We sell household appliances under our own name and need a floor robot for flats and small houses. It vacuums and mops in one pass, mops with spinning pads, maps rooms in the dark and crosses rugs without wetting them. Owners are busy families with pets. They should be able to empty, refill and clean it without tools, and to change its battery with a screwdriver.

It sits in the middle of our range. Cost matters, but not above cleaning. We renegotiate the price every year, so we want few different wearing parts, and bought parts that more than one supplier can deliver.

It works indoors at 5 to 35 °C, among hair, grit and spilt water, and must pass IEC 60335-2-2. It charges on our present dock, which gives 19 V and 1 A through two sprung contacts 96 mm apart, 60 mm in front of the dock's back wall.

The maker is a contract builder of small appliances. It has moulding, pressing, machining, painting and electronics assembly, and suppliers of castings, rubber, textiles, springs, motors, cells and sensors.

| Target | Limit |
|---|---|
| Yearly volume | 50,000 |
| Height | 110 mm at most |
| Circle for turning on the spot, pads included, bristles not | 370 mm at most |
| Mass, dry | 4 kg at most |
| Running time at lowest suction | 3.6 h, at a mean of 18 W from 14.4 V |
| Sealed suction of the fan | 18 kPa at least |
| Speed | 0.25 m/s at least |
| Door sills | 15 mm |
| Mopped width | 200 mm at least |
| Force of the pads on the floor, in all | 6 N at least |
| Pads over carpet | 8 mm above floor level at least |
| Water | 120 ml at least |
| Dust | 150 ml at least |

## Design

**What decides the design**

The height limit and the turning circle leave a flat drum. Into it go a brush, a dust bin, a tank, the mops and a battery for 3.6 h. The worst cases are a 15 mm sill, a full tank with the mops lifted, and a stalled brush or mop.

**Sharing out a 310 mm drum**

1. *Wheels on the diameter.* The body is 310 across and the wheels stand 240 apart on its centre line, so it turns on the spot. From front to rear come caster, battery, brush, bin, mops and tank. The mops come behind the brush, so most dirt is picked up dry. The wheels' tracks, 111 to 129 from the middle, lie mostly outside the pads and are wiped on the next lane.

2. *Two mop discs.* A single disc between the brush beam (y -10.6) and the rim (y -155) could be only 144 across, short of 200. Two pads of 116, set 58 to each side, wipe about 230, with a gap of 2 in the middle. They stand 12 beyond the body at the rear.

3. *A laser turret.* A camera alone would need light. The turret adds 20 to a body of 80, which the height limit allows.

4. *Battery.* Four 21700 cells give 14.4 V × 4.5 Ah = 64.8 Wh, and 64.8 / 18 = 3.6 h. A pack of 2.6 Ah cells would stop after 2.1 h. Full suction takes about 95 W, which leaves 41 minutes.

5. *A steel block over the caster.* Water and mops lie far behind the axle, and the battery can't move forward past the caster. A block of 60 × 27 × 32, about 385 g, keeps the centre of mass an estimated 8 mm ahead of the axle with the tank full and the mops up; what the tilt on a sill takes from this must be worked out. It is dead weight, accepted because the mass limit allows it.

**One gear train, five times**

6. Wheels, mops and side brush all use the same 12-tooth brass pinion and two acetal cluster gears. The wheels and mops end in 44 teeth: 44 × 48 × 44 / 12³ = 54 to 1. Planetary boxes would put each motor in line with its output, where the mops' stems and the brush are in the way. Here each cluster gear runs at 250,000 a year. The side brush adds an idler, which carries the drive out to the rim, and turns at 27 to 1. Cases are PA6-GF30, and output gears run in sintered bushes.

| Drive | Needed | Given |
|---|---|---|
| Wheels | about 5 N of mop drag (7 N × 0.7); 3.4 N on carpet, with the mops up | 2 × 0.32 N m / 0.035 m = 18 N |
| Each mop | 3.5 N × 0.7 × 0.04 m = 0.10 N m | 0.21 N m at 170 rpm |
| Mop lift | 5.4 N to press the springs | 15 N |
| Main brush | hair load, to be tested | 0.06 N m at 1,400 rpm |
| Side brush | bristle drag, to be tested | 0.038 N m at 150 rpm |

At the wheel's peak of 0.9 N m the output tooth carries 0.9 / 0.0176 = 51 N, or about 36 MPa, which acetal, yielding at about 65, bears for short times.

**Keeping grip and crossing sills**

7. *The gear case is the suspension arm.* It swings about the motor's axis, 54.4 from the axle, so the motor hardly moves. Through 28 degrees the wheel drops 25.5. The spring gives 0.38 N/mm × 35.5 mm = 13.5 N, which is 7.4 N at the wheel with the arm up and about 4.5 N at full drop, besides the arm's own weight.

8. *Ramp and skids.* The bumper's lower edge is at 16.7. Behind it the bottom cover rises at 34 degrees, and two skids reach down to 5.2 to lift the brush over the edge.

**Dirt, air and hair**

9. The silicone roller is 38 across and has a belt drive of 54 to 16 teeth. Its housing floats on two trunnions, from 2 degrees down to 8 up, and meets the bin through a rubber bellows. A fixed roller would take weight off the wheels where they sink into a rug.

10. Air goes through the bin, a 104 × 50 pleated filter and a short duct to a bought 20 kPa fan, then past foam to the left vents. The bin lifts out under the lid. Foam gaskets seal bin and duct.

**Pressing the mops, then lifting them**

11. One yoke on an M3 lead screw serves both mops. Solenoids would draw current all the way across a carpet. The screw's lead angle is 3.4 degrees, below the friction angle, so it locks itself. The yoke goes 3.5 further down after the pads have landed. Each spring then gives 0.48 N/mm × 5.7 mm = 2.7 N, and the mop's weight adds about 0.8 N.

12. Hexagonal steel stems slide in the output gears and hang on magnets, so a mop pulls off by hand. Lifted by 9, the discs clear the chassis by 0.5; more lift would need a higher body.

13. The blue PC tank slides out rearward. A small pump feeds both mops through a tee and 3 mm silicone hoses.

**Feeling walls and finding the dock**

14. The bumper moves back 4 and also floats sideways. Pegs in V slots and a leaf spring centre it, and two switches face outward at 45 degrees. The two contacts, each 14 long, lie 60 behind the nose, so the bumper's stroke doesn't break the charge.

**Making**

- Shells, chassis, gears, cases, tank and bin: injection moulded. At this volume bosses, clips and bearings' seats come free with the shape. Walls are mostly 1.6 to 3 thick with draft, and undercuts are formed by slides or through windows.
- Roller, keys, plug, bellows and rubber seats: compression moulded. Tyres: moulded over the wheels. Gaskets, flap, scraper and mop pads: die cut.
- Axles and stems: cold headed. Pinions: turned and hobbed.
- Bumper spring, contacts and turret cap: stamped. Coil springs: wound. Counterweight and roller core: sawn.
- Bought: motors, fan, pump, scanner, sensors, battery, belt, filter, bushes, hoses, screws.

**Wiring**

- The main board lies over the battery, and plugs sit round its edge.
- Mops, lift, pump and bin switch share a rear harness beside the bin. The brush lead hangs in a loop, so the brush floats freely.
- Branches without a current limit have their own fuses.

**Assembly and service**

1. Build the gear cases and the brush unit; weld the tank.
2. Fit caster, weight, lower sensors and pump to the chassis.
3. Lay in the brush unit and arms, screw down their hoods and hook the springs.
4. Add side drive, mop drive, yoke, hoses, duct and fan.
5. Fit board, scanner and turret, then tank, top cover, bin, lid and bumper.
6. Insert the battery and close the bottom cover.
7. Add roller, guard, side brush and mops.

The owner removes bin, tank, roller, mops, side brush and caster by hand. A screw in the side brush or a steel clip over the caster would call for tools each time that hair winds round them. So two sprung fingers on the brush's hub snap 0.2 deep into a groove in its spigot, and the caster's stem carries a rubber O-ring 0.35 a side wider than its bore, which a pull squeezes through. The side brush comes off before the bottom cover, as its arms reach under it; four screws then free the cover and the battery.

**Check against the brief**

| Target | Verdict |
|---|---|
| 50,000 a year | met by the processes chosen; price not costed |
| Height | met, 100 mm |
| Turning circle | met, 333 mm over the pads |
| Mass | met, 3.45 kg |
| Running time | not assured: 3.6 h at 18 W by calculation, but only with a new pack used to the end; nothing is in reserve, so it needs cells of 5 Ah, for 4.0 h |
| Suction | met, fan rated 20 kPa; the airflow that filter and duct cost is to be tested |
| Speed | met, 82 rpm on 70 mm wheels = 0.30 m/s |
| Sills | to be tested: the wheel needs about 0.49 of its 0.9 N m, but the tyre's lugs must hook the edge, as friction alone would have to reach 1.4, and if they slip they must be deeper than 2.2; the lifted pads, only 9 above the floor, then drag over the sill, unless a higher body lets them rise over 6 more |
| Mopped width | met, about 230 mm, less a 2 mm gap in the middle |
| Pad force | to be tested: about 7 N by calculation with new pads at full thickness, but each mm that they flatten or wear costs about 1 N, so past 1 mm the springs must be stiffer, and the turning stems add friction, about 0.10 N m / 2.3 mm × 0.2 = 9 N each against a spring's 2.7 N, so the mops must at least land before they turn |
| Pads over carpet | met with level pads, 9 mm on a firm floor; where the wheels sink in, to be tested |
| Water | met by estimate, 39 cm² × 34.7 mm = about 135 ml |
| Dust | met by estimate, 40 cm² × 49 mm = about 200 ml |
| Dock | contacts match, 96 apart and 60 behind the nose; its 19 W cover the charger's 0.9 A × 16.8 V = 15 W |
| Screwdriver for the battery | met, 4 screws |
| Emptying, refilling and cleaning without tools | met, as bin, tank, roller, mops, side brush and caster all come out by hand; the force that frees the last two must be tested, so that rugs don't draw them off |
| IEC 60335-2-2 | to be tested |
| 5 to 35 °C, hair, grit, spilt water | cells charge at 0 to 45 °C; heating of the pack and sealing of gears and board to be tested |
| Few wearing parts, several suppliers | roller, side brush, filter and one kind of pad; second sources of fan, pump and sensors still to be found |

Weak spots: no reserve of running time, 385 g of ballast, 0.5 mm over the lifted discs, from which the tilt in their stems' play must still be taken, and grip on high sills.

design.py (build123d, millimetres) builds the pieces and their assembly, and ends with product, the parts list, where each made piece names the folder of its shop programs. Its other words: bodies: what moves as one, the first standing still; joins: how the copies of a body hold; joints: a tree, each at 0 in the pose drawn; stops: copies that meet at the end of a range; couples: gears, screws, belts and cables; followers: pushed along until they touch; rolls: how it runs on the floor; springs: their two ends; cables: drawn only; order: each copy with the way it comes from, and how far; show: about six seconds of the product at work; along: threaded on before the wire is fixed; bends: pressed aside as the other moves; limbs: a latch, tab or flap that bends as part of its piece; yearly: how many are made in a year; spec: the ratings, loads, sizes and flows of such a product; drives: what moves each axis. Part 1 of 4:

FILE: design.py
"""Round robot vacuum with a laser turret, a rear water tank and two spinning, lifting mops. x right, y forward, z up."""
import functools
import math

from build123d import *


# Skin
BODY_R = 155
LEAN = 3.5  # the side wall leans in
SHOULDER_Z = 73
TOP_R = 143
TOP_Z = 80
SKIN, THICK, WALL = 3, 2.6, 2  # outer shells, decks and wells, other walls
DRAFT = 0.6
TIGHT, PIN_TIGHT = 0.08, 0.02  # interference in plastic, of seats and of small pins; each is also ridged, keyed or shut in
PLAY, GLUE = 0.2, 0.1  # on the diameter, of moulded running fits and of glued seats
FLOOR_Z = 19  # underside of the chassis floor
DECK_Z = FLOOR_Z + SKIN
BELLY_Z = 10
RAMP_R, RAMP_SLOPE, SKIDS_X, SKID_Z = 124, 34, (-20, 20), 5.2  # lift the nose and the brush over a sill
SKIRT_Y = -8  # front end of the fixed side walls
RECESS_Z = TOP_Z - SKIN
UNDER_Z = RECESS_Z - THICK
RIM_R = 132
VENT_COLUMNS = [(-47, -33), (-65, -50), (-82, -68)]
VENT_Z, VENT_PITCH, VENT_H, VENT_ROWS = 34.5, 4.6, 2.4, 6

# Lid, keys and turret
LID_A, LID_B, LID_Y = 123, 112, 18
LID_GAP = 0.5
HINGE_Y, HINGE_Z, HINGE_HALF, HINGE_LUG = 128.5, 78, 16, 5
LID_OPEN = 100
LID_TAIL = [(-2, -5.4), (9.5, -3.8)]  # underside of the lid's stop arm, from the hinge
LID_MAGNETS, LID_MAGNET_GAP = [(-12, -79.5), (12, -79.5)], 1.2
GRIP_HALF, GRIP_Y, GRIP_T = 40, -64, 1.2
GRIP_PINS, GRIP_SLOT = [(-24, -78), (24, -78)], 3.8  # one pin sits in a hole, the other in a slot of this length
SCOOP_W, SCOOP_L, SCOOP_DEPTH, SCOOP_UNDER = 32, 14, 5, 3  # room for a fingertip under the grip plate's lip
KEY_Y, KEY_L, KEY_W = 95, 46, 18
KEYS = [(0, KEY_Y - 11), (0, KEY_Y + 11)]
TURRET_Y, TURRET_R, TURRET_Z = 13, 32, 100
TURRET_RING_R = 34.2
SLOT_Z = (83.5, 92.5)
CAP_D, CAP_T = 61, 0.6
SCANNER_POSTS = [(-33, -15), (33, -15), (-32, 51.5), (32, 51.5)]
SCANNER_Z = 62

# Bumper
BUMP, SWAY = 4, 2.7  # travel rearward, and room to each side
BUMPER_Y = -3
BUMPER_Z = FLOOR_Z - 0.3
BUMPER_IN_R = 136.5
NOSE_R, NOSE_HALF = 147, 145.6  # chassis outline behind the bumper
NOSE_WALLS = [(15, 28, 55), (86, 94, 33), (113, 142, 67), (152, 168, 55)]  # from and to in degrees, top
LEDGE_R = 141.5
STRIP_IN_R = 139
STRIP_SCREW_R, STRIP_SCREW_ANGLES = 151, (3.5, 58, 122, 176.5)
BUMP_PEG, BUMP_PEG_D, BUMP_RAMP = (139, 5), 4, 45  # each peg rests in a V, whose flanks centre the bumper
LEAF_Y, LEAF_Z, LEAF_H, LEAF_T, LEAF_ROOT, LEAF_ARM, LEAF_ANGLE, LEAF_FREE = 137.5, 35.5, 6, 0.4, 9, 42, 5, 4
LEAF_SCREWS = [(-4, 131.5), (4, 131.5)]
BUMP_ANGLE, BUMP_PAD_W = 45, 14  # the switches face outward, so far to each side of the nose
EYE_W, EYE_H, EYE_Z = 46, 14, 53  # front window
EYE_POSTS = [(-20, 128.4), (20, 128.4)]
SIDE_EYE = (138, 23, 42)  # wall sensor

# Tank
TANK_Z = (DECK_Z + WALL, 62.3)
TANK_END_Y = -90
TANK_PLAN = [(68.5, -116.4), (84, -100)]  # front face
COLUMN_HALF, COLUMN_Y = 27, -129
GRIP_POCKET_HALF, GRIP_POCKET_Z = 21, 40
CHIN_Z = 11
LATCH_HALF, LATCH_Z, LATCH_BACK_Y, LATCH_Y, LATCH_TRAVEL = 13.5, 47, -137, -143.5, 3
LATCH_RAIL, LATCH_RAMP = (2.6, 2, -144.5), 20  # height, width and place of its two rails
FILLER, FILLER_D, FILLER_SEAT, PLUG_TAB = (-79.5, -119), 9.4, 3.6, -27
PORT = (96, -100, 30)
PICK_UP, PICK_UP_GAP = (8.4, 5.4), 1.2  # duct that leads from the floor up to the outlet
DIRECTOR = (0.6, 0.45)  # width and height of the ridge that melts in the weld, and of the trap that its melt fills

# Spur train shared by the wheels, the mops and the side brush
PINION_TEETH = 12
STAGES = [(0.8, 44), (0.6, 48), (0.5, 44)]  # module and wheel teeth, from the output back to the motor
MESHES = [(module, teeth, PINION_TEETH) for module, teeth in STAGES]
SHIFT, BACKLASH = 0.3, 0.2  # in modules
CASE_H, CASE_WALL, CASE_R, CASE_END_R = 12.5, 1.8, 21, 15
LID_TOP = CASE_H + 2.2
JOURNAL_D, BUSH_D, BUSH_L = 12, 15, 3
HUB_Z = (-2.2, 16.7)
HEX_AF = 8
MOTOR_D, MOTOR_SCREW_R = 24.4, 8.5


def polar(r, angle, at=(0, 0)):
    return at[0] + r * math.cos(math.radians(angle)), at[1] + r * math.sin(math.radians(angle))


def heading(a, b):
    return math.degrees(math.atan2(b[1] - a[1], b[0] - a[0]))


def train(output, *angles, meshes=MESHES):
    """Centres of the gears, from the output back to the motor."""
    centres = [output]
    for (module, driven, driver), angle in zip(meshes, angles):
        centres.append(polar(module * (driven + driver) / 2, angle, centres[-1]))
    return centres


def pair(x, *rest):
    return [(-x, *rest), (x, *rest)]


def both(half):
    """A symmetric outline from its right half."""
    return [*half, *[(-x, y) for x, y in reversed(half)]]


# Wheels
WHEEL_D, WHEEL_W, WHEEL_X, RIM_D, LUGS = 70, 18, 120, 61, 22
AXLE_Z = WHEEL_D / 2
ARM_X = 110.2  # outer face of the gear case
ARM_TRAIN = train((0, 0), 0, 0, 0)
PIVOT_Y = ARM_TRAIN[3][0]
ARM_SCREWS = [(33, -14.6), (33, 14.6), (-23, 0)]
DROP = 28
SLEEVE_D, TRUNNION_D = 28.4, 8
WELL_X = 91  # inner face of the wheel well
WHEEL_WELL = [(WELL_X, -28), (109, -28), (109, -38), (132, -38), (132, 42), (111.2, 42), (111.2, 71.5), (WELL_X, 71.5)]
HOOD_Z, ARCH_Z = 57.5, 72
HOOD_SCREWS, HOOD_EARS = [(100, -34.8), (116.2, 77), (123, 48.8)], (90, -135, -90)  # and the way from each to the hood
LUG_Y, LUG_W, SPRING_Z, SPRING_POST_Y = 60, 7, 65, -20
SPRING_EYE_Y, HOOK_L = LUG_Y - LUG_W / 2, 2.4
SPRING_X = ARM_X - (CASE_H + LID_TOP) / 2
DROP_SWITCH, FINGER_AT = (106.6, 40.5), (61.8, 27.5)  # the finger presses the switch in the last 3 degrees of the drop
AXLE_L, AXLE_TAIL, AXLE_GROOVE = 35, 2.6, (6, 35.7, 36.45)
CASTER_Y, CASTER_R, CASTER_TRAIL, CASTER_D, CASTER_W = 118, 17, 5.5, 18, 13
CASTER_ROOF_Z, CASTER_CLIP_Z = 26, 34
WEIGHT, WEIGHT_Y, WEIGHT_BORE, WEIGHT_SCREWS, WEIGHT_THREAD = (60, 27, 32), 112, 10, pair(15, 102.5), 9

# Main brush
ROLLER_Y, ROLLER_D, ROLLER_HALF, CORE_W, CORE_WALL, SLEEVE_R, VANES = 18, 38, 75.5, 12, 1.5, 9.5, 6
ROLLER_Z = ROLLER_D / 2
VANE_TWIST = 60  # of each half; the ends lead, and sweep the dirt to the throat
TUNNEL_R, TUNNEL_X, TUNNEL_Z = 20.3, (-77.5, 80.5), 7
FLOAT_Y, FLOAT, FLOAT_DOWN = -14, 8, -2
STOP_PEG = (24, AXLE_Z + 2.5)
BRUSH_OPENING = (-8, 47.5)
BELT_PITCH, BELT_W, PULLEY_TEETH, BELT_C = 1.5, 4, (54, 16), 36.36  # 1.5GT belt of 85 teeth
BELT_PITCH_LINE, BELT_GROOVE, BELT_SLOT = 0.23, (1, 0.6), (-0.2, 0.6)  # the motor slides in its slots to tension the belt
BELT_CASE_H = 8.9
BELT_SCREWS, BELT_SEAT = pair(18, 15), 7.5
THROAT_HALF, THROAT_Z, THROAT_Y, THROAT_IN_Y = 20, (28, 44), -12, 0.5
GUARD_HOOKS, GUARD_STRIP = (-48, 48), 48
GUARD_LUG, GUARD_LUG_R = (10, 2), TUNNEL_R - 0.75  # the lugs' size, and their distance from the roller's axis
SCRAPER, SCRAPER_Y = (149, 9.4, 1), ROLLER_Y - 18

# Side brush
SIDE_AT, SIDE_SWEEP = (100.2, 86.3), 64  # the tips stand 9 beyond the flank
SIDE_TEETH, IDLER_TEETH = 22, 38  # an idler carries the drive out to the rim
SIDE_MESHES = [(STAGES[0][0], SIDE_TEETH, IDLER_TEETH), (STAGES[0][0], IDLER_TEETH, PINION_TEETH), *MESHES[1:]]
SIDE_TRAIN = train((0, 0), 175, 155, 82, 195, meshes=SIDE_MESHES)
SIDE_SCREWS = [(-48, -8.4), (-1, 15), (-49, 42.8)]
SPIGOT_AF, SPIGOT_Z, SNAP_Z = 7, 11, 15.8  # the brush snaps into a groove round the spigot

# Mops
MOP_X, MOP_Y, PAD_D, PAD_T, DISC_D, DISC_Z = 58, -92, 116, 3, 104, 9.5
FRINGE = 52
LIFT, LIFT_DOWN = 9, -3.5  # the yoke goes on down after the pads have landed, so that the springs press them
MOP_TRAIN = train((MOP_X, 0), 189, 145, 238)
MOP_TRAINS = [[(-x, y) for x, y in MOP_TRAIN], MOP_TRAIN]
MOP_SCREWS = [*pair(81, 2), (0, -17.6)]
MOP_POSTS = pair(39, 15.4)
WATER_TUBES, TUBE_Z = pair(23.5, -16.4), 45
GUIDES, LIFT_AT, LIFT_MOTOR_Z = pair(28, 15), (0, 13), 51
STEM_Z, STEM_L, DISC_HUB_Z = 5.5, 39, 2.4
YOKE_Z, YOKE_T, YOKE_SLEEVE, NECK_D = 60, 2.6, 11, 5.8
HOLDER_Z, THRUST_T, SHIM_T = (42.5, 49), 1.5, 0.5
TAPES = (30, 74), (88, 102)  # two rings, between which the water reaches the pad

# Air and water
BIN_X, BIN_REAR, OUTLET_WAY = 74.7, (60.4, -67.9), 200  # the bin's left rear wall faces the fan
OUTLET_WALL = [(-BIN_REAR[0], BIN_REAR[1]), polar((BIN_X - BIN_REAR[0]) / math.sin(math.radians(OUTLET_WAY - 180)), OUTLET_WAY - 90, (-BIN_REAR[0], BIN_REAR[1]))]
OUTLET_AT = [(a + b) / 2 for a, b in zip(*OUTLET_WALL)]
BIN_FRONT = [(41.3, -24), (41.3, -8.6), (BIN_X, -8.6)]
BIN_WELL = [*BIN_FRONT, (BIN_X, -48.3), BIN_REAR, *OUTLET_WALL, *both(BIN_FRONT)[3:]]
BIN_Z, BIN_WALL, BIN_GAP = 73.6, 2, 0.45
BIN_RIBS = pair(18, BIN_REAR[1])  # the bellows presses the bin against them
GASKET_T, GASKET_FITTED, GASKET_WEB = 1.5, 1, 3.1
BIN_LID_Z = BIN_Z + GASKET_FITTED
BIN_HINGE, BIN_KNUCKLE_X, BIN_LID_OPEN = (-5.5, BIN_LID_Z), (46, 62), 180
BIN_CATCH_W, BIN_CATCH_Y, BIN_CATCH_Z, CATCH_BEND, BIN_OUT = 16, BIN_REAR[1] + BIN_GAP, BIN_Z - 13, 4, 62
FILTER, FILTER_AT, FILTER_TURN, PLEAT = (104, 8), (1, -54.7), -3.5, 2.5  # the room behind it widens toward the outlet
FILTER_FOAM, FILTER_SQUEEZE = 2, 0.5  # the foam on each end of the filter wedges in the seat, and holds it when the bin is tipped out
FILTER_FRAME = FILTER[0] - 2 * (FILTER_FOAM - FILTER_SQUEEZE)
OUTLET_W, OUTLET_Z = 31, (25.5, 36)
BIN_MAGNET, BIN_SWITCH = (67, -36), (81, -36)
FAN_AT, FAN_D, FAN_Z, FAN_TOP = (-99.5, -66.5), 54, 41, 72
DUCT = [polar(2.3, OUTLET_WAY, OUTLET_WALL[1]), (-83, -29.4), (-95, -39), (-106, -42), (-118, -57), (-118, -76), (-108, -85), (-88, -85), (-76, -77), polar(2.3, OUTLET_WAY, OUTLET_WALL[0])]
DUCT_Z, DUCT_SCREWS, DUCT_EAR_Z = 39, [(-122, -66), (-99, -89)], 30
MUFFLER, MUFFLER_R, MUFFLER_WAY = (32, 38, 3), 146.5, 201  # stands behind the left vent
PUMP_AT, PUMP_D, PUMP_TOP = (116, -62), 20, 58
PORT_CLIP_Y = -93
PORT_SCREW = (PORT[0] + 6.4, -92, PORT[2] + 3.2)
HOSE_D, HOSE_BORE, BARB_L = 5, 3, 6

# Electrics
PACK = (74, 43, 43)
PACK_X, PACK_Y, PACK_ROOF_Z, PACK_SOCKET, PACK_PAD = -0.6, 72.5, 56, 6, (24, 24, 2)
BOARD_Z, BOARD_T = 62.1, 1.6
BOARD_X, BOARD_REAR, BOARD_FRONT, BOARD_CORNER_Y = 76, 57.5, 121, 98
BOARD_PLAN = both([(BOARD_X, BOARD_REAR), (BOARD_X, BOARD_CORNER_Y), (BOARD_X + BOARD_CORNER_Y - BOARD_FRONT, BOARD_FRONT)])
PLUGS = {  # the mouth on the board's edge and the way that it faces
    "left wheel": ((-BOARD_X, 66), 180), "left drop": ((-BOARD_X, 77.5), 180), "battery": ((-BOARD_X, 88.5), 180),
    "right wheel": ((BOARD_X, 66), 0), "right drop": ((BOARD_X, 77.5), 0), "wall": ((BOARD_X, 86), 0),
    "fan": ((-56.5, BOARD_REAR), -90), "main brush": ((-43, BOARD_REAR), -90), "scanner": ((20, BOARD_REAR), -90), "rear harness": ((52.5, BOARD_REAR), -90),
    "left bump": ((-46, BOARD_FRONT), 90), "left front cliff": ((-34.5, BOARD_FRONT), 90), "contacts": ((-25, BOARD_FRONT), 90), "front sensor": ((0, BOARD_FRONT), 90),
    "right front cliff": ((26, BOARD_FRONT), 90), "right bump": ((46, BOARD_FRONT), 90),
    **{name: (polar(along, 45, (-BOARD_X, BOARD_CORNER_Y)), 135) for name, along in (("left side cliff", 8.5), ("carpet", 17), ("speaker", 25))},
    **{name: (polar(along, 135, (BOARD_X, BOARD_CORNER_Y)), 45) for name, along in (("right side cliff", 8.5), ("side brush", 19))},
}
BOARD_SCREWS = [*pair(33, 70), *pair(12, 94)]
TOWERS, TOWER_Z = [*pair(38, 130), *pair(119.2, 68), *pair(140, -30)], 60
COVER_SCREWS, COVER_SEAT_Z = [*pair(66, 57), *pair(50, 112)], 14
CLIFFS = [(-22, 136, 9), (22, 136, -9), (-120, 54, 90), (120, 54, -90)]  # x, y, turn; the front pair stands on the floor of the chassis, the others hang under it
CLIFF, CLIFF_H, CLIFF_WINDOW = (14, 7), 8, (11, 6)  # the window also passes the plug
CONTACTS, CONTACT, CONTACT_TAB, CONTACT_R = pair(48, 95), (12, 14, 0.4), 2.5, 0.8
CARPET_AT, CARPET_D = (-78, 82), 16
SPEAKER_AT, SPEAKER_D = (-70, 101), 28
LEAD_HOLE, PACK_LEAD = (-45, 103), (-55, 78)
CONTACT_SOCKET, CONTACT_SOCKET_AT = (8, 6, 5), (-28, 104.5)

SHEET = 400  # more than any piece


# Sketches


def poly(points, r=0):
    with BuildSketch() as sketch:
        area = sum(a[0] * b[1] - a[1] * b[0] for a, b in zip(points, [*points[1:], points[0]]))
        Polygon(*(points if area > 0 else points[::-1]), align=None)
        if r:
            fillet(sketch.vertices(), r)
    return sketch.sketch


def rect(x0, x1, y0, y1, r=0):
    return poly([(x0, y0), (x1, y0), (x1, y1), (x0, y1)], r)


def plate(w, h, at=(0, 0), r=0):
    return rect(at[0] - w / 2, at[0] + w / 2, at[1] - h / 2, at[1] + h / 2, r)


def disc(d, at=(0, 0)):
    with BuildSketch() as sketch:
        with Locations(at):
            Circle(d / 2)
    return sketch.sketch


def sector(inner, outer, start, end, at=(0, 0)):
    """Part of a ring, between two angles."""
    return (disc(2 * outer, at) - disc(2 * inner, at)) & poly([at, *[polar(2 * outer, angle, at) for angle in (start, (start + end) / 2, end)]])


def hexagon(af):
    return poly([polar(af / math.sqrt(3), 60 * k) for k in range(6)])


def hull(a, ra, b, rb):
    """Two circles and their common tangents."""
    way = math.degrees(math.atan2(b[1] - a[1], b[0] - a[0]))
    half = math.degrees(math.acos((ra - rb) / math.dist(a, b)))
    with BuildSketch() as sketch:
        with BuildLine():
            ThreePointArc(polar(ra, way + half, a), polar(ra, way + 180, a), polar(ra, way - half, a))
            Line(polar(ra, way - half, a), polar(rb, way - half, b))
            ThreePointArc(polar(rb, way - half, b), polar(rb, way, b), polar(rb, way + half, b))
            Line(polar(rb, way + half, b), polar(ra, way + half, a))
        make_face()
    return sketch.sketch


def oval(grow=0):
    with BuildSketch() as sketch:
        with Locations((0, LID_Y)):
            Ellipse(LID_A + grow, LID_B + grow)
    return sketch.sketch


def key_island(grow=0):
    reach = (KEY_L - KEY_W) / 2
    return hull((0, KEY_Y - reach), KEY_W / 2 + grow, (0, KEY_Y + reach), KEY_W / 2 + grow)


def inset(points, by):
    """The corners of an outline whose sides are moved inward."""
    turn = math.copysign(1, sum(a[0] * b[1] - a[1] * b[0] for a, b in zip(points, [*points[1:], points[0]])))
    normals = [(turn * (a[1] - b[1]) / math.dist(a, b), turn * (b[0] - a[0]) / math.dist(a, b)) for a, b in zip(points, [*points[1:], points[0]])]
    corners = []
    for (x, y), m, n in zip(points, [normals[-1], *normals], normals):
        k = by / (1 + m[0] * n[0] + m[1] * n[1])
        corners.append((x + k * (m[0] + n[0]), y + k * (m[1] + n[1])))
    return corners


def sided(points, side):
    return [(side * x, y) for x, y in points]


def placed(shape, where, turn):
    return shape.moved(Location((*where, 0), (0, 0, turn)))


def shifted(points, by):
    return [(x + by[0], y + by[1]) for x, y in points]


def spur(module, teeth, shift):
    """Involute teeth of 20 degrees, one of them along +x."""
    pitch, angle = module * teeth / 2, math.radians(20)
    base, tip, root = pitch * math.cos(angle), pitch + module * (1 + shift), pitch - module * (1.25 - shift)
    thick = module * (math.pi / 2 + 2 * shift * math.tan(angle) - BACKLASH / 2)

    def half(r):
        a = math.acos(min(base / r, 1))
        return math.degrees(thick / (2 * pitch) + math.tan(angle) - angle - math.tan(a) + a)

    start = max(base, root)
    radii = [start, (start + tip) / 2, tip]
    edges = []
    for k in range(teeth):
        at = 360 * k / teeth
        up, down = [[polar(r, at + side * half(r)) for r in radii[::-side]] for side in (-1, 1)]
        edges += [Edge.make_three_point_arc(*up), Edge.make_line(up[2], down[0]), Edge.make_three_point_arc(*down)]
        gap = [down[2], polar(start, at + 360 / teeth - half(start))]
        if root < start:
            gap[1:1] = [polar(root, at + half(start)), polar(root, at + 360 / teeth - half(start))]
        edges += [Edge.make_line(a, b) for a, b in zip(gap, gap[1:])]
    return Face(Wire(edges))


def pulley_r(teeth):
    return teeth * BELT_PITCH / (2 * math.pi)


def pulley_teeth(teeth):
    """Round grooves for a 1.5GT belt, whose teeth are 0.56 high."""
    r, (width, depth) = pulley_r(teeth) - BELT_PITCH_LINE, BELT_GROOVE
    half = math.degrees(width / 2 / r)
    edges = []
    for k in range(teeth):
        at = 360 * k / teeth
        edges.append(Edge.make_three_point_arc(polar(r, at - half), polar(r - depth, at), polar(r, at + half)))
        edges.append(Edge.make_three_point_arc(polar(r, at + half), polar(r, at + 180 / teeth), polar(r, at + 360 / teeth - half)))
    return Face(Wire(edges))


# Features


def prism(sketch, z0, z1, draft=DRAFT):
    """The sketch, at its full size at z0, drawn to z1 with draft."""
    solids = []
    for face in sketch.faces():
        solid = Solid.extrude(face.moved(Location((0, 0, z0))), (0, 0, z1 - z0))
        if draft:
            sides = [f for f in solid.faces() if abs(f.normal_at().Z) < 0.5]
            solid = solid.draft(sides, Plane((0, 0, z0), z_dir=(0, 0, z1 - z0)), draft)
        solids.append(solid)
    return solids[0] if len(solids) == 1 else Part(Compound(solids).wrapped)


def pad(sketch, z0, z1, draft=DRAFT):
    add(prism(sketch, z0, z1, draft))


def pocket(sketch, z0, z1, draft=DRAFT):
    add(prism(sketch, z0, z1, draft), mode=Mode.SUBTRACT)


def rod(d, a, b, draft=0):
    """A round pin from a to b."""
    way = Vector(b) - Vector(a)
    if draft:
        return Solid.make_cone(d / 2, d / 2 - way.length * math.tan(math.radians(draft)), way.length, Plane(a, z_dir=way))
    return Solid.make_cylinder(d / 2, way.length, Plane(a, z_dir=way))


def boss(d, z0, z1, *places, draft=DRAFT):
    add([rod(d, (x, y, z0), (x, y, z1), draft) for x, y in places or [(0, 0)]])


def bore(d, z0, z1, *places, draft=0, lead=0):
    """Holes from their mouth at z0 to z1, with a lead-in chamfer."""
    tools = [rod(d, (x, y, z0), (x, y, z1), draft) for x, y in places or [(0, 0)]]
    add(tools, mode=Mode.SUBTRACT)
    if lead:
        add([rod(d + 2 * lead, (x, y, z0), (x, y, z0 + math.copysign(lead + 0.1, z1 - z0)), 45) for x, y in places or [(0, 0)]], mode=Mode.SUBTRACT)


def pilot(screw, z0, z1, *places, share=0.8):
    """Holes for thread-forming screws; glass-filled nylon takes a larger share of the diameter."""
    bore(round(share * screw, 1), z0, z1, *places, draft=DRAFT if abs(z1 - z0) > 6 else 0, lead=0.3)


def switch_pegs(centre, z, up, staked, turn=0):
    """Two pegs through a microswitch, as moulded or with their heads staked."""
    places = [polar(side * SWITCH_PITCH / 2, turn, centre) for side in (-1, 1)]
    peg, head, height = 1.9, 3.4, 0.95
    end = z + up * SWITCH_T
    boss(peg, z, end + up * (0 if staked else height * (head / peg) ** 2), *places, draft=0)
    if staked:
        boss(head, end, end + up * height, *places, draft=0)


def block(x0, x1, y0, y1, z0, z1):
    return Solid.make_box(abs(x1 - x0), abs(y1 - y0), abs(z1 - z0), Plane((min(x0, x1), min(y0, y1), min(z0, z1))))


def cut(*solids):
    add(list(solids), mode=Mode.SUBTRACT)


def turned(section):
    """A section of (r, z) revolved about z."""
    face = (poly(section) if isinstance(section, list) else section).faces()[0]
    return Solid.revolve(face.rotate(Axis.X, 90), 360, Axis.Z)


def across(sketch, x0, x1, draft=0):
    """A sketch of (y, z) drawn along x."""
    return prism(sketch, x0, x1, draft).moved(Location(Plane.YZ))


def ahead(sketch, y0, y1, draft=0):
    """A sketch of (x, z) drawn along y."""
    return prism(sketch, -y0, -y1, draft).moved(Location(Plane.XZ))


def skin_r(z):
    return BODY_R - (z - FLOOR_Z) * math.tan(math.radians(LEAN))


@functools.cache
def drum(under=0, z0=DECK_Z):
    """The outer body, or what lies a given depth under its skin."""
    with BuildSketch() as section:
        shoulder = SHOULDER_Z - 0.43 * under
        Polygon((0, z0), (skin_r(z0) - under, z0), (skin_r(shoulder) - under, shoulder), (TOP_R - 0.35 * under, TOP_Z - under), (0, TOP_Z - under), align=None)
        fillet([v for v in section.vertices() if z0 + 1 < v.Y < shoulder + 1], 6 - under)
    return turned(section.sketch).rotate(Axis.Z, -90)


def cone(under, z0, z1):
    """The leaning side wall between two heights."""
    return rod(2 * (skin_r(z0) - under), (0, 0, z0), (0, 0, z1), LEAN).rotate(Axis.Z, 135)


# Chassis and covers

STRIP_SCREWS = [polar(STRIP_SCREW_R, angle) for angle in STRIP_SCREW_ANGLES]
CHIN = both([(13, -134), (COLUMN_HALF, -148), (COLUMN_HALF, -170)])
SWITCH_PITCH, SWITCH_T = 6.5, 5.8
BUMP_SWITCH = polar(5, 180 - BUMP_ANGLE, polar(LEDGE_R - 8.7, 90 - BUMP_ANGLE))  # the lever's tip lies 1 behind the middle of the bumper's pad


def pack_well(grow=0):
    return plate(PACK[0] + 2 + 2 * grow, PACK[1] + 2 + 2 * grow, (0, PACK_Y), 2 + grow)


def cliff_seat(x, y, turn, grow=0):
    return placed(plate(CLIFF[0] + 2 * grow, CLIFF[1] + 2 * grow), (x, y), turn)


def cliff_lead(x, y, turn):
    return polar(math.copysign(4, x * math.cos(math.radians(turn)) + y * math.sin(math.radians(turn))), turn, (x, y))


def cliff_clip():
    """Two hooks that hold a cliff sensor in its brackets, and the windows that form their barbs."""
    face, catch = CLIFF[1] / 2 + 0.1, FLOOR_Z - CLIFF_H - 0.05
    hook = [(face, FLOOR_Z), (face, catch), (face - 0.45, catch), (face - 0.45, catch - 0.25), (face + 0.3, catch - 1.3), (face + 0.85, catch - 1.3), (face + 1.1, FLOOR_Z)]
    hooks = [across(poly(sided(hook, side)), -SHEET, SHEET) & prism(plate(3.6, 20), FLOOR_Z, 0) for side in (-1, 1)]
    return hooks, [prism(plate(3.6, 1.5, (0, side * (face - 0.75))), catch, DECK_Z, -DRAFT) for side in (-1, 1)]


def at_cliffs(solids):
    """Drawn for a hanging sensor, and turned over for a standing one."""
    over = Plane.XY.offset((FLOOR_Z + DECK_Z) / 2)
    return [placed(solid.mirror(over) if k < 2 else solid, (x, y), turn) for k, (x, y, turn) in enumerate(CLIFFS) for solid in solids]


def peg_slot(side):
    """All the places of a bumper peg: a V at the front, a flat at the rear."""
    ramp, r = SWAY * math.tan(math.radians(BUMP_RAMP)), BUMP_PEG_D / 2
    travel = [(0, 0), (SWAY, -ramp), (SWAY, -BUMP), (-SWAY, -BUMP), (-SWAY, -ramp)]
    return poly(inset(shifted(travel, (side * BUMP_PEG[0], BUMP_PEG[1])), -r), r - 0.5)


def muffler_seat(grow):
    return placed(plate(MUFFLER[2] + 2 * grow, MUFFLER[0] + 2 * grow), polar(MUFFLER_R, MUFFLER_WAY), MUFFLER_WAY)


def peg_height(turn):
    """Of the brush unit's stop peg, when the unit has floated by an angle."""
    return AXLE_Z + (STOP_PEG[0] - FLOAT_Y) * math.sin(math.radians(turn)) + (STOP_PEG[1] - AXLE_Z) * math.cos(math.radians(turn))


def grille(at):
    return [at, *[polar(r, 360 * k / holes, at) for r, holes in ((3.8, 6), (7.4, 12)) for k in range(holes)]]


def cradles(side):
    """Bearings that the chassis and a wheel hood share, half each."""
    inner, outer = side * (WELL_X - 2.6), side * (WELL_X + 0.5)
    return [rod(SLEEVE_D + PLAY, (inner, PIVOT_Y, AXLE_Z), (outer, PIVOT_Y, AXLE_Z)), rod(6.3, (inner, FLOAT_Y, AXLE_Z), (outer, FLOAT_Y, AXLE_Z)),
            rod(TRUNNION_D + PLAY, (side * ARM_X, PIVOT_Y, AXLE_Z), (side * (ARM_X + 3.5), PIVOT_Y, AXLE_Z))]


def make_chassis():
    # The tray that carries every module
    mop_at = (0, MOP_Y)
    with BuildPart() as chassis:
        pad(disc(2 * NOSE_R, (0, -BUMP)) & rect(-NOSE_HALF, NOSE_HALF, SKIRT_Y - 1, SHEET), FLOOR_Z, DECK_Z, 0)
        pad((disc(2 * skin_r(DECK_Z)) & rect(-SHEET, SHEET, -SHEET, SKIRT_Y)) - poly(inset(CHIN, -1)), FLOOR_Z, DECK_Z, 0)
        # rim that rolls under the rear flanks, clear of the pads
        rim = turned([(150.8, FLOOR_Z), (151, CHIN_Z), (152.4, CHIN_Z), (154.3, 14.5), (skin_r(DECK_Z), FLOOR_Z)])
        rim &= prism(rect(-SHEET, SHEET, -125, SKIRT_Y), FLOOR_Z, 0, 1)
        add(rim.cut(*[rod(PAD_D + 6, (x, y, FLOOR_Z), (x, y, 0), -1) for x, y in pair(MOP_X, MOP_Y)]))
        pocket(rect(WALL - WELL_X, WELL_X - WALL, *BRUSH_OPENING), FLOOR_Z, DECK_Z, 0)
        # beam behind the brush opening
        pad(rect(1 - WELL_X, WELL_X - 1, BRUSH_OPENING[0] - THICK, BRUSH_OPENING[0]), FLOOR_Z, BELLY_Z + 1)
        # walls behind the bumper and in front of the tank
        for start, end, top in NOSE_WALLS:
            pad(sector(NOSE_R - SKIN, NOSE_R, start, end, (0, -BUMP)), DECK_Z, top)
        near, far = [[*corners[-3:], *corners[:3]] for corners in (inset(tank_plan(110), -0.3), inset(tank_plan(110), -0.3 - THICK))]
        pad(poly([*near, *far[::-1]]), DECK_Z, TANK_Z[1])
        pocket(plate(10, 10, PORT[:2]), PORT[2] - 5, TANK_Z[1], -DRAFT)
        for side in (-1, 1):
            well = sided(WHEEL_WELL, side)
            pocket(poly(well), FLOOR_Z, DECK_Z, 0)
            wall = poly(inset(well, -WALL)) - poly(well)
            pad(wall, DECK_Z, AXLE_Z)
            pad(wall & plate(2 * (ARM_X + 6), SHEET), FLOOR_Z, BELLY_Z + 1)
            boss(6.4, DECK_Z, AXLE_Z, *sided(HOOD_SCREWS, side))
            for screw_at, ear in zip(HOOD_SCREWS, HOOD_EARS):
                pad(placed(rect(2, 6, -0.8, 0.8), (side * screw_at[0], screw_at[1]), 90 + side * (ear - 90)), DECK_Z, AXLE_Z - 1)
            pilot(2.9, AXLE_Z, DECK_Z + 1, *sided(HOOD_SCREWS, side))
            cut(*cradles(side))
            pocket(peg_slot(side), FLOOR_Z, DECK_Z, 0)
            pocket(plate(6, 8, (side * (WELL_X - 1), STOP_PEG[0])), AXLE_Z, peg_height(FLOAT_DOWN) - 2.5, 0)
        # battery well, open below
        pad(pack_well(THICK), DECK_Z, PACK_ROOF_Z + WALL)
        pocket(pack_well(), FLOOR_Z, PACK_ROOF_Z)
        boss(5, PACK_ROOF_Z + WALL, BOARD_Z, *BOARD_SCREWS)
        pilot(2.2, BOARD_Z, PACK_ROOF_Z + 0.7, *BOARD_SCREWS)
        # caster well, with the counterweight's seat on it
        boss(2 * CASTER_R + 6, DECK_Z, CASTER_ROOF_Z + WALL, (0, CASTER_Y))
        pad(plate(12, 2.4, (0, CASTER_Y - CASTER_R - 3)), DECK_Z, CASTER_ROOF_Z + WALL)
        for x, y in WEIGHT_SCREWS:
            pad(plate(7, 10, (x, y - 1.5)), DECK_Z, CASTER_ROOF_Z + WALL)
        bore(3.4, FLOOR_Z, CASTER_ROOF_Z + WALL, *WEIGHT_SCREWS, draft=DRAFT)
        bore(2 * CASTER_R + 2, FLOOR_Z, CASTER_ROOF_Z, (0, CASTER_Y), draft=DRAFT)
        boss(8.4, CASTER_ROOF_Z + WALL, CASTER_CLIP_Z, (0, CASTER_Y))
        bore(4.2, CASTER_ROOF_Z, CASTER_CLIP_Z, (0, CASTER_Y), lead=0.4)
        cut(rod(4.8, (0, CASTER_Y, CASTER_CLIP_Z), (0, CASTER_Y, CASTER_CLIP_Z - 0.4), 45))  # leads the caster's ring back in when it is pulled out
        boss(4.8, CASTER_ROOF_Z + WALL, LEAF_Z, *LEAF_SCREWS)
        pilot(2.2, LEAF_Z, CASTER_ROOF_Z + WALL, *LEAF_SCREWS)
        # towers for the cover screws
        boss(9.4, DECK_Z, TOWER_Z, *TOWERS)
        bore(6.7, FLOOR_Z, TOWER_Z - WALL, *TOWERS, draft=DRAFT)
        bore(3.2, TOWER_Z - WALL, TOWER_Z, *TOWERS, lead=0.4)
        # posts for the scanner and the front sensor
        boss(7, DECK_Z, SCANNER_Z, *SCANNER_POSTS[:2])
        bore(3.6, FLOOR_Z, SCANNER_Z - 13, *SCANNER_POSTS[:2], draft=DRAFT)
        pilot(2.9, SCANNER_Z, SCANNER_Z - 11, *SCANNER_POSTS[:2])
        boss(6, PACK_ROOF_Z + WALL, SCANNER_Z, *SCANNER_POSTS[2:])
        pilot(2.9, SCANNER_Z, PACK_ROOF_Z, *SCANNER_POSTS[2:])
        boss(5, DECK_Z, EYE_Z - 7, *EYE_POSTS)
        pilot(2.2, EYE_Z - 7, EYE_Z - 23, *EYE_POSTS)
        # seats of the gear cases, the duct and the water tubes
        bore(BUSH_D + 4, DECK_Z, FLOOR_Z, *pair(MOP_X, MOP_Y), SIDE_AT, lead=0.4)
        boss(6, DECK_Z, DECK_Z + CASE_H, *shifted(MOP_POSTS, mop_at))
        pilot(2.9, DECK_Z + CASE_H, DECK_Z, *shifted(MOP_POSTS, mop_at))
        boss(4.7, DECK_Z, TUBE_Z - BARB_L, *shifted(WATER_TUBES, mop_at))
        boss(HOSE_BORE + 0.4, TUBE_Z - BARB_L, TUBE_Z, *shifted(WATER_TUBES, mop_at))
        boss(4.7, FLOOR_Z, FLOOR_Z - 1, *shifted(WATER_TUBES, mop_at), draft=15)  # drip noses
        bore(2.5, FLOOR_Z - 1, TUBE_Z - BARB_L - 1.5, *shifted(WATER_TUBES, mop_at), draft=DRAFT)
        bore(1.5, TUBE_Z, TUBE_Z - BARB_L - 1.5, *shifted(WATER_TUBES, mop_at))
        boss(4.8, DECK_Z, DECK_Z + CASE_H - WALL, *shifted(SIDE_SCREWS, SIDE_AT))
        pilot(2.2, DECK_Z + CASE_H - WALL, DECK_Z, *shifted(SIDE_SCREWS, SIDE_AT))
        boss(4.8, DECK_Z, DUCT_EAR_Z, *DUCT_SCREWS)
        pilot(2.2, DUCT_EAR_Z, DECK_Z, *DUCT_SCREWS)
        # sockets for the pump, the muffler, the water inlet, the speaker and the sensors
        pad(muffler_seat(1.2) - muffler_seat(GLUE / 2), DECK_Z, DECK_Z + 3, 0)
        pad(disc(PUMP_D + 7.2, PUMP_AT) - disc(PUMP_D + 4, PUMP_AT), DECK_Z, DECK_Z + 8)
        pad(plate(10, 2.4, (PORT[0], PORT_CLIP_Y)), DECK_Z, PORT_SCREW[2])
        boss(6, DECK_Z, PORT_SCREW[2], PORT_SCREW[:2])
        pilot(2.9, PORT_SCREW[2], DECK_Z, PORT_SCREW[:2])
        cut(ahead(hull((PORT[0], PORT[2]), 2, (PORT[0], PORT[2] + 8), 2.1), PORT_CLIP_Y - 2, PORT_CLIP_Y + 2))
        pad(disc(SPEAKER_D + 3, SPEAKER_AT) - disc(SPEAKER_D + 0.2, SPEAKER_AT), DECK_Z, DECK_Z + 3, 0)
        bore(SPEAKER_D - 5, FLOOR_Z, DECK_Z, SPEAKER_AT)
        pad(plate(7, 13, BIN_SWITCH) - plate(4 + GLUE, 10 + GLUE, BIN_SWITCH), DECK_Z, DECK_Z + 3, 0)
        pad(plate(8.4, 15, SIDE_EYE[:2]) - plate(6 + GLUE, 12 + GLUE, SIDE_EYE[:2]), DECK_Z, DECK_Z + 3, 0)
        brackets = cliff_seat(0, 0, 0, 1.15) - cliff_seat(0, 0, 0, PLAY / 2) - plate(7, 20)
        hooks, windows = cliff_clip()
        add(at_cliffs([*prism(brackets, FLOOR_Z, FLOOR_Z - 3, 0).solids(), *hooks]))
        cut(*at_cliffs(windows))
        cut(*at_cliffs([prism(plate(*CLIFF_WINDOW), FLOOR_Z, DECK_Z, 0)]))
        pad(disc(CARPET_D + 3, CARPET_AT) - disc(CARPET_D + 0.2, CARPET_AT), FLOOR_Z, FLOOR_Z - 3, 0)
        # each hole passes the plug of its lead
        bore(8, FLOOR_Z, DECK_Z, CARPET_AT, LEAD_HOLE, lead=0.5)
        pocket(plate(17, 14, PACK_LEAD, 3), FLOOR_Z, DECK_Z, 0)
        boss(5, FLOOR_Z, COVER_SEAT_Z, *COVER_SCREWS)
        pilot(2.2, COVER_SEAT_Z, FLOOR_Z + 0.7, *COVER_SCREWS)
    return chassis.part


BELLY_TOP = BELLY_Z + THICK


def belly_plan(under=0):
    edge = both([(WELL_X - 2.5, BRUSH_OPENING[1] + 0.3), (WELL_X - 2.5, 74), (170, 74), (170, 170)])
    return disc(2 * (RIM_R + 1.5 - under)) & poly(inset(edge, under))


def belly_body(under=0, rise=0):
    low, start = BELLY_Z + rise, RAMP_R + rise / 8
    top = start + (FLOOR_Z - low) / math.tan(math.radians(RAMP_SLOPE))
    return prism(belly_plan(under), FLOOR_Z, low, 2) & turned([(0, low), (start, low), (top, FLOOR_Z), (0, FLOOR_Z)]).rotate(Axis.Z, -90)


def make_bottom_cover():
    # Closes the battery well and carries the charging contacts
    with BuildPart() as cover:
        add(belly_body())
        cut(belly_body(1.7, THICK))
        skid = across(poly([(49, BELLY_Z), (49.2, SKID_Z), (52, SKID_Z), (70, BELLY_Z)]), -SHEET, SHEET)
        add([skid & prism(plate(2.4, 200, (x, 50)), BELLY_Z, 0, 2) for x in SKIDS_X])
        pocket(hull((0, CASTER_Y), CASTER_R + 1, (0, CASTER_Y + 30), CASTER_R + 1), FLOOR_Z, BELLY_Z)
        pocket(hull(SIDE_AT, 8.5, polar(30, 40, SIDE_AT), 8.5), BELLY_Z, FLOOR_Z, -1)
        boss(8.4, BELLY_TOP, COVER_SEAT_Z, *COVER_SCREWS)
        bore(5, BELLY_Z, COVER_SEAT_Z - 1.6, *COVER_SCREWS)
        bore(2.5, BELLY_Z, COVER_SEAT_Z, *COVER_SCREWS)
        pad(plate(CONTACT_SOCKET[0] - 2, CONTACT_SOCKET[1] + 2.6, CONTACT_SOCKET_AT) - plate(SHEET, CONTACT_SOCKET[1] + GLUE, CONTACT_SOCKET_AT), BELLY_TOP, BELLY_TOP + 1, 0)
        bore(CARPET_D + 0.6, BELLY_Z, BELLY_TOP, CARPET_AT)
        bore(2.5, BELLY_Z, FLOOR_Z, *grille(polar(2, -55, SPEAKER_AT)))
        for x, y in CONTACTS:
            for side in (-1, 1):
                slot = [(x + side * (CONTACT[0] / 2 + dx), z) for dx, z in ((-0.7, BELLY_Z), (1.4, BELLY_Z), (1.4, BELLY_TOP), (-0.7, BELLY_TOP), (-0.1, BELLY_TOP - 0.6), (-0.1, BELLY_Z + 0.6))]
                cut(ahead(poly(slot), y - CONTACT[1] / 2 - 0.2, y + CONTACT[1] / 2 + 0.2))
    return cover.part


def vent_slots(side):
    return [block(side * 120, side * 160, *column, VENT_Z + row * VENT_PITCH, VENT_Z + row * VENT_PITCH + VENT_H) for column in VENT_COLUMNS for row in range(VENT_ROWS)]


def cover_rear():
    return drum() & prism(rect(-SHEET, SHEET, -SHEET, SKIRT_Y), DECK_Z, TOP_Z + 1, 1)


def ledge_plan():
    return disc(2 * LEDGE_R, (0, -BUMP)) & disc(2 * (LEDGE_R - SWAY)) & rect(-SHEET, SHEET, SKIRT_Y - 2, SHEET)


def bin_well():
    return prism(poly(BIN_WELL, 2) - [plate(2, 0.6, rib) for rib in BIN_RIBS], RECESS_Z, DECK_Z)


def hinge_pins():
    return [rod(2 - PIN_TIGHT, (side * HINGE_HALF, HINGE_Y, HINGE_Z), (side * (HINGE_HALF + HINGE_LUG + 1), HINGE_Y, HINGE_Z)) for side in (-1, 1)]


def bin_notches():
    """Room in the bin's well for the hinges and the catch of its lid."""
    inner, outer = BIN_KNUCKLE_X
    hinges = [prism(rect(*sorted((side * (inner - 1), side * (outer + HINGE_LUG + 1))), BIN_FRONT[1][1] - 1, BIN_HINGE[0] + 6), RECESS_Z, BIN_Z - 9) for side in (-1, 1)]
    return [*hinges, prism(plate(BIN_CATCH_W + 6.4, 9.6, (0, BIN_CATCH_Y)), RECESS_Z, BIN_CATCH_Z - 4.5)]


def at_outlet(shape):
    """Drawn with x outward from the middle of the well's left rear wall."""
    return placed(shape, OUTLET_AT, OUTLET_WAY)


def scoop(grow=0):
    edge, r = LID_Y - LID_B, (SCOOP_L ** 2 + SCOOP_DEPTH ** 2) / (2 * SCOOP_DEPTH)
    hollow = across(disc(2 * (r + grow), (edge, TOP_Z - SCOOP_DEPTH + r)), -SHEET, SHEET)
    return hollow & prism(rect(-SCOOP_W / 2 - grow, SCOOP_W / 2 + grow, edge - 2 * SCOOP_L, edge + SCOOP_UNDER + grow, 3 + grow), TOP_Z, UNDER_Z - 3)


def opened(point):
    """Where a point of the lid, given from the hinge, lies when the lid is open."""
    return polar(math.hypot(*point), math.degrees(math.atan2(point[1], point[0])) - LID_OPEN, (HINGE_Y, HINGE_Z))


HINGE_SLOT_Y = HINGE_Y - 6.1


def make_top_cover(staked=True):
    with BuildPart() as cover:
        add(cover_rear())
        cut(drum(SKIN, FLOOR_Z))
        cut(prism(rect(-SHEET, SHEET, -SHEET, TANK_END_Y + 0.8), FLOOR_Z, TANK_Z[1] + 0.3))
        cut(*vent_slots(-1), *vent_slots(1))
        # ledge under the bumper, rim and sunken deck under the lid
        pad(ledge_plan(), UNDER_Z, RECESS_Z - 0.2, 0)
        pad(disc(2 * RIM_R) & rect(-SHEET, SHEET, SKIRT_Y - 3, SHEET), UNDER_Z + 1, TOP_Z, 0)
        pad(oval(LID_GAP + WALL) & rect(-SHEET, SHEET, -SHEET, SKIRT_Y), UNDER_Z, RECESS_Z + 1, 0)
        add(scoop(WALL) & block(-SHEET, SHEET, -SHEET, 0, 0, RECESS_Z + 1))
        pocket(oval(LID_GAP), TOP_Z, RECESS_Z, 0)
        cut(scoop())
        # hinge lugs and stop, tied together by a web
        cut(block(-50, 50, HINGE_Y - 5, RIM_R + 8, RECESS_Z - 0.2, TOP_Z))
        cut(block(-HINGE_HALF - 0.3, HINGE_HALF + 0.3, HINGE_SLOT_Y, SHEET, UNDER_Z, TOP_Z))
        root, tip = [Vector(opened(point)) for point in LID_TAIL]
        knee = tip + (root - tip) * 0.25
        stop = poly([(HINGE_SLOT_Y, UNDER_Z), (knee.X, knee.Y), (tip.X, tip.Y), (tip.X - 3.3, tip.Y), (tip.X - 4.5, UNDER_Z)])
        web = poly([(HINGE_Y + 2.1, UNDER_Z), (tip.X + 2, tip.Y), (tip.X - 3.3, tip.Y), (tip.X - 4.5, UNDER_Z)])
        add([across(stop, side * 7, side * (HINGE_HALF + 0.3)) for side in (-1, 1)])
        add([across(web, side * (HINGE_HALF + 0.3), side * (HINGE_HALF + 2.7)) for side in (-1, 1)])
        add([block(side * (HINGE_HALF + 0.3), side * (HINGE_HALF + HINGE_LUG), HINGE_Y - 2.4, HINGE_Y + 2.1, UNDER_Z + 1, TOP_Z) for side in (-1, 1)])
        cut(*hinge_pins())
        bore(2 * TURRET_RING_R + 0.6, UNDER_Z, RECESS_Z, (0, TURRET_Y))
        pocket(key_island(), UNDER_Z, RECESS_Z, 0)
        # well for the bin, notched for the bellows and the duct
        pad(poly(inset(BIN_WELL, -2.3), 2), UNDER_Z, DECK_Z + 0.2)
        cut(bin_well())
        cut(*bin_notches())
        pocket(rect(-THROAT_HALF - 7, THROAT_HALF + 7, -30, -18), DECK_Z, THROAT_Z[1] + 7)
        pocket(at_outlet(plate(8, OUTLET_W + 2 * GASKET_WEB + 1.6, (1, 0))), DECK_Z, DUCT_Z + 0.6)
        pad(disc(19, FAN_AT) - disc(15, FAN_AT), RECESS_Z, FAN_TOP + 0.7 * CUSHION[2], 0)  # holds the fan down
        # seats of the lid's magnets, which also stop the mop yoke
        boss(8.8, UNDER_Z, YOKE_Z + YOKE_T + LIFT, *LID_MAGNETS)
        bore(6 + GLUE, RECESS_Z, RECESS_Z - LID_MAGNET_GAP - 3, *LID_MAGNETS)
        # screw bosses and pegs for the bumper switches
        boss(6, UNDER_Z, TOWER_Z, *TOWERS[:4])
        add([rod(6, (x, y, TOP_Z), (x, y, TOWER_Z), DRAFT) & drum(1) for x, y in TOWERS[4:]])
        pilot(2.9, TOWER_Z, UNDER_Z - 1, *TOWERS)
        for side in (-1, 1):
            switch_pegs((side * BUMP_SWITCH[0], BUMP_SWITCH[1]), UNDER_Z, -1, staked, -side * BUMP_ANGLE)
    return cover.part


def make_lid():
    with BuildPart() as lid:
        pad(oval() & rect(-SHEET, SHEET, -SHEET, HINGE_Y), RECESS_Z, TOP_Z, 0)
        chamfer(lid.faces().sort_by(Axis.Z)[-1].edges().filter_by(GeomType.ELLIPSE), 0.4)
        for side in (-1, 1):
            cut(block(side * HINGE_HALF, side * (HINGE_HALF + HINGE_LUG + 0.3), HINGE_Y - 3.5, HINGE_Y, RECESS_Z, TOP_Z))
            cut(block(side * HINGE_HALF, side * LID_A, HINGE_Y - 1.5, HINGE_Y, RECESS_Z, TOP_Z))
        add(rod(2 * (TOP_Z - HINGE_Z), (-HINGE_HALF, HINGE_Y, HINGE_Z), (HINGE_HALF, HINGE_Y, HINGE_Z)))
        reach, top = LID_TAIL[1][0], RECESS_Z - 0.8 - HINGE_Z
        add(across(poly(shifted([(-5.7, 0), (-5.7, -1), (-4.4, -3.7), *LID_TAIL, (reach, top), (2, top), (2, 0)], (HINGE_Y, HINGE_Z))), -HINGE_HALF, HINGE_HALF))
        relief = across(poly(shifted([(-6, -1), (-2.2, -1), (-1.2, top - WALL), (4, top - WALL), (4.5, -6), (-6, -6)], (HINGE_Y, HINGE_Z))), -SHEET, SHEET)
        cut(*[relief & prism(plate(2.8, 40, (4.8 * (k - 2.5), HINGE_Y)), HINGE_Z - 6, TOP_Z) for k in range(6)])  # leaves the stop arm on ribs
        pocket(plate(SCOOP_W, 2 * SCOOP_UNDER + 6, (0, LID_Y - LID_B - 3), 3), RECESS_Z, TOP_Z, 0)
        cut(*[rod(2 + PLAY, (side * HINGE_HALF, HINGE_Y, HINGE_Z), (side * (HINGE_HALF - 6), HINGE_Y, HINGE_Z)) for side in (-1, 1)])
        bore(2 * TURRET_RING_R + 2, RECESS_Z, TOP_Z, (0, TURRET_Y))
        pocket(key_island(0.4), RECESS_Z, TOP_Z, 0)
        bore(3 + GLUE, RECESS_Z, TOP_Z, GRIP_PINS[0])
        pocket(plate(GRIP_SLOT, 3 + GLUE, GRIP_PINS[1], 1.5), RECESS_Z, TOP_Z, 0)
        bore(6 + GLUE, RECESS_Z, TOP_Z, *LID_MAGNETS)
    return lid.part


def make_grip_plate():
    """Overhangs the lid's rear edge as its finger lip."""
    with BuildPart() as grip:
        with BuildSketch(Plane.XY.offset(TOP_Z)) as outline:
            Polygon((-GRIP_HALF - 5, -110), (GRIP_HALF + 5, -110), (GRIP_HALF - 5, GRIP_Y), (5 - GRIP_HALF, GRIP_Y), align=None)
            fillet(outline.vertices().group_by(Axis.Y)[-1], 13)
            add(oval(1.5), mode=Mode.INTERSECT)
        extrude(amount=GRIP_T)
        boss(3, TOP_Z, RECESS_Z + 0.2, *GRIP_PINS, draft=0)
    return grip.part


KEY_TIP_Z = BOARD_Z + BOARD_T + 5.35


def make_key_pad():
    with BuildPart() as keys:
        pad(key_island(2.5), UNDER_Z - 1.2, UNDER_Z, 0)
        pad(key_island(-0.1), UNDER_Z, TOP_Z - 0.2, 0)
        pocket(key_island(-1.6), UNDER_Z - 1.2, TOP_Z - 1.4)
        boss(3.6, UNDER_Z - 1.2, BOARD_Z + BOARD_T, *pair(9.5, KEY_Y - 6.5), *pair(8.6, KEY_Y + 17.4), draft=1)  # feet on the main board
        boss(12, TOP_Z - 0.2, TOP_Z + 0.3, *KEYS, draft=20)
        boss(4.4, TOP_Z - 1.4, KEY_TIP_Z, *KEYS, draft=1)
    return keys.part


GUARD_LEGS = shifted(SCANNER_POSTS, (0, -TURRET_Y))
RING_IN_R, GUARD_SEAT_Z = TURRET_R + 0.3, SCANNER_Z + WALL + 1.6


def slot_core():
    """The room inside the guard's ring and its slot."""
    return turned([(0, UNDER_Z - 3), (RING_IN_R + 0.6, UNDER_Z - 3), (RING_IN_R + 0.6, SLOT_Z[0] - 0.5), (RING_IN_R - 0.05, SLOT_Z[0] - 0.5), (TURRET_R, SLOT_Z[1]), (0, SLOT_Z[1])])

def make_turret_guard():
    lug_z = (UNDER_Z - 2.2, UNDER_Z - 0.2)
    with BuildPart() as guard:
        add(turned([(0, TURRET_Z - CAP_T), (CAP_D / 2 + 0.1, TURRET_Z - CAP_T), (CAP_D / 2 + 0.1, TURRET_Z), (TURRET_R - 0.6, TURRET_Z), (TURRET_R - 0.15, TURRET_Z - 0.8),
                    (TURRET_R, SLOT_Z[1]), (TURRET_R - 1.8, SLOT_Z[1]), (TURRET_R - 1.9, TURRET_Z - 2.4), (0, TURRET_Z - 2.4)]))
        add(turned([(RING_IN_R + 0.2, lug_z[0]), (TURRET_RING_R, lug_z[0]), (TURRET_RING_R - 0.15, SLOT_Z[0] - 0.6), (TURRET_RING_R - 0.7, SLOT_Z[0]), (RING_IN_R, SLOT_Z[0])]))
        post = prism(rect(TURRET_R - 3.8, TURRET_R + 2, -2, 2), TURRET_Z - 2.4, SLOT_Z[0] - 6, 1) & (slot_core() + rod(2 * TURRET_R - 2, (0, 0, SLOT_Z[1]), (0, 0, TURRET_Z)))
        add([post.rotate(Axis.Z, 45 + 90 * k) for k in range(4)])
        # legs that share the scanner's screws
        for x, y in GUARD_LEGS:
            way = math.degrees(math.atan2(y, x))
            pad(hull(polar(TURRET_R, way), 4.8, (x, y), 4.8) - disc(2 * TURRET_R + 2), *lug_z, 0)
        boss(9.4, lug_z[0], SCANNER_Z + WALL, *GUARD_LEGS)
        bore(6.4, lug_z[1], GUARD_SEAT_Z, *GUARD_LEGS, draft=DRAFT)
        bore(3.2, GUARD_SEAT_Z, SCANNER_Z, *GUARD_LEGS, lead=0.3)
    return guard.part


def make_turret_cap():
    with BuildPart() as cap:
        with BuildSketch():
            Circle(CAP_D / 2)
        extrude(amount=CAP_T)
    return cap.part


def bumper_body():
    return drum(0, BUMPER_Z) & prism(rect(-SHEET, SHEET, BUMPER_Y, SHEET), BUMPER_Z, TOP_Z + 1, 1)


def front_eye(grow=0, draft=DRAFT):
    return ahead(plate(EYE_W + 2 * grow, EYE_H + 2 * grow, (0, EYE_Z), 5 + grow), 145, 200, draft)


def side_eye(grow=0, draft=DRAFT):
    return across(plate(12 + 2 * grow, 9 + 2 * grow, SIDE_EYE[1:], 3 + grow), 145, 200, draft)


LEAF_RIB = polar(LEAF_ARM - 4.5, LEAF_ANGLE, (LEAF_ROOT, LEAF_Y + LEAF_T))


def make_bumper():
    with BuildPart() as bumper:
        add(bumper_body())
        cut(drum(SKIN, BUMPER_Z - 1))
        bore(2 * BUMPER_IN_R, RECESS_Z - 1, TOP_Z + 1)
        # bosses for the strip, ribs for the spring, and pads that press the switches and stop on the ledge
        inside = [rod(4.2, (x, y, BUMPER_Z), (x, y, TOP_Z), -DRAFT) for x, y in STRIP_SCREWS]
        for side in (-1, 1):
            inside.append(prism(plate(1.8, 12, (side * LEAF_RIB[0], LEAF_RIB[1] + 5.5)), TOP_Z, LEAF_Z))
            face = rect(-BUMP_PAD_W / 2, BUMP_PAD_W / 2, LEDGE_R + 0.1, LEDGE_R + 1.9) + rect(-0.8, 0.8, LEDGE_R + 1, BODY_R)
            inside.append(prism(face, TOP_Z, UNDER_Z - SWITCH_T).rotate(Axis.Z, -side * BUMP_ANGLE))
        add([rib & drum(1, BUMPER_Z) for rib in inside])
        pilot(2.2, BUMPER_Z, BUMPER_Z + 16, *STRIP_SCREWS)
        cut(front_eye(0, -DRAFT), side_eye(0, -DRAFT))
    return bumper.part


def window(eye):
    with BuildPart() as pane:
        add(eye() & cone(0, 0, TURRET_Z))
        add(eye(1.5) & cone(SKIN + 0.05, 0, TURRET_Z))
        cut(cone(SKIN + 1.25, 0, TURRET_Z), eye(-1.3) & cone(1.5, 0, TURRET_Z))
    return pane.part


def make_front_window():
    return window(front_eye)


def make_side_window():
    return window(side_eye)


def make_bumper_strip():
    low = BUMPER_Z - WALL
    with BuildPart() as strip:
        add(turned([(STRIP_IN_R, low), (BODY_R - 0.8, low), (BODY_R + 0.6, low + 1.1), (BODY_R + 0.6, BUMPER_Z), (STRIP_IN_R, BUMPER_Z)]).rotate(Axis.Z, -90))
        cut(block(-SHEET, SHEET, -SHEET, BUMPER_Y, 0, TOP_Z))
        bore(2 * CASTER_R + 3, low, BUMPER_Z, (0, CASTER_Y + BUMP + 1))
        # notches for the cliff sensors and the side brush, pegs on two tabs
        for x, y, turn in CLIFFS[:2]:
            pocket(placed(plate(CLIFF[0] + 2, CLIFF[1] + 8, r=1), (x, y), turn), low, BUMPER_Z, 0)
        for x, y, _ in CLIFFS[2:]:
            pocket(plate(CLIFF[1] + 3.6 + 2 * SWAY, CLIFF[0] + 3.6 + BUMP, (x, y + BUMP / 2), 1), low, BUMPER_Z, 0)
        bore(21, low, BUMPER_Z, (SIDE_AT[0], SIDE_AT[1] + BUMP / 2))
        boss(BUMP_PEG_D + 4, low, BUMPER_Z, *pair(*BUMP_PEG), draft=0)
        boss(BUMP_PEG_D, BUMPER_Z, DECK_Z + 0.5, *pair(*BUMP_PEG), draft=0)
        bore(2.5, low, BUMPER_Z, *STRIP_SCREWS)
    return strip.part


LEAF_BEND_R, LEAF_FOOT = 2.4, (14, 9.5)


def make_bumper_spring():
    # A leaf on a foot; its arms are bent further forward than they sit
    with BuildPart() as leaf:
        with BuildSketch(Plane.XY.offset(LEAF_Z + 3)):
            with BuildLine():
                tip = polar(LEAF_ARM, LEAF_ANGLE, (LEAF_ROOT, LEAF_Y + LEAF_T / 2))
                FilletPolyline((-tip[0], tip[1]), (-LEAF_ROOT, LEAF_Y + LEAF_T / 2), (LEAF_ROOT, LEAF_Y + LEAF_T / 2), tip, radius=LEAF_BEND_R + LEAF_T / 2)
            trace(line_width=LEAF_T)
        extrude(amount=LEAF_H)
        outer = LEAF_BEND_R + LEAF_T
        corner = (LEAF_Y + LEAF_T - outer, LEAF_Z + outer)
        bend = (disc(2 * outer, corner) - disc(2 * LEAF_BEND_R, corner)) & rect(corner[0], SHEET, 0, corner[1])
        foot = bend + rect(LEAF_Y - LEAF_FOOT[1], corner[0], LEAF_Z, LEAF_Z + LEAF_T) + rect(LEAF_Y, LEAF_Y + LEAF_T, corner[1], LEAF_Z + 3)
        add(across(foot, -LEAF_FOOT[0] / 2, LEAF_FOOT[0] / 2))
        bore(2.5, LEAF_Z, LEAF_Z + LEAF_T, *LEAF_SCREWS)
    return leaf.part


def contact_leg():
    """Height of a leg before its tab is folded over."""
    return THICK - 2 * CONTACT_R + math.pi / 2 * (CONTACT_R + CONTACT[2] / 2) + CONTACT_TAB
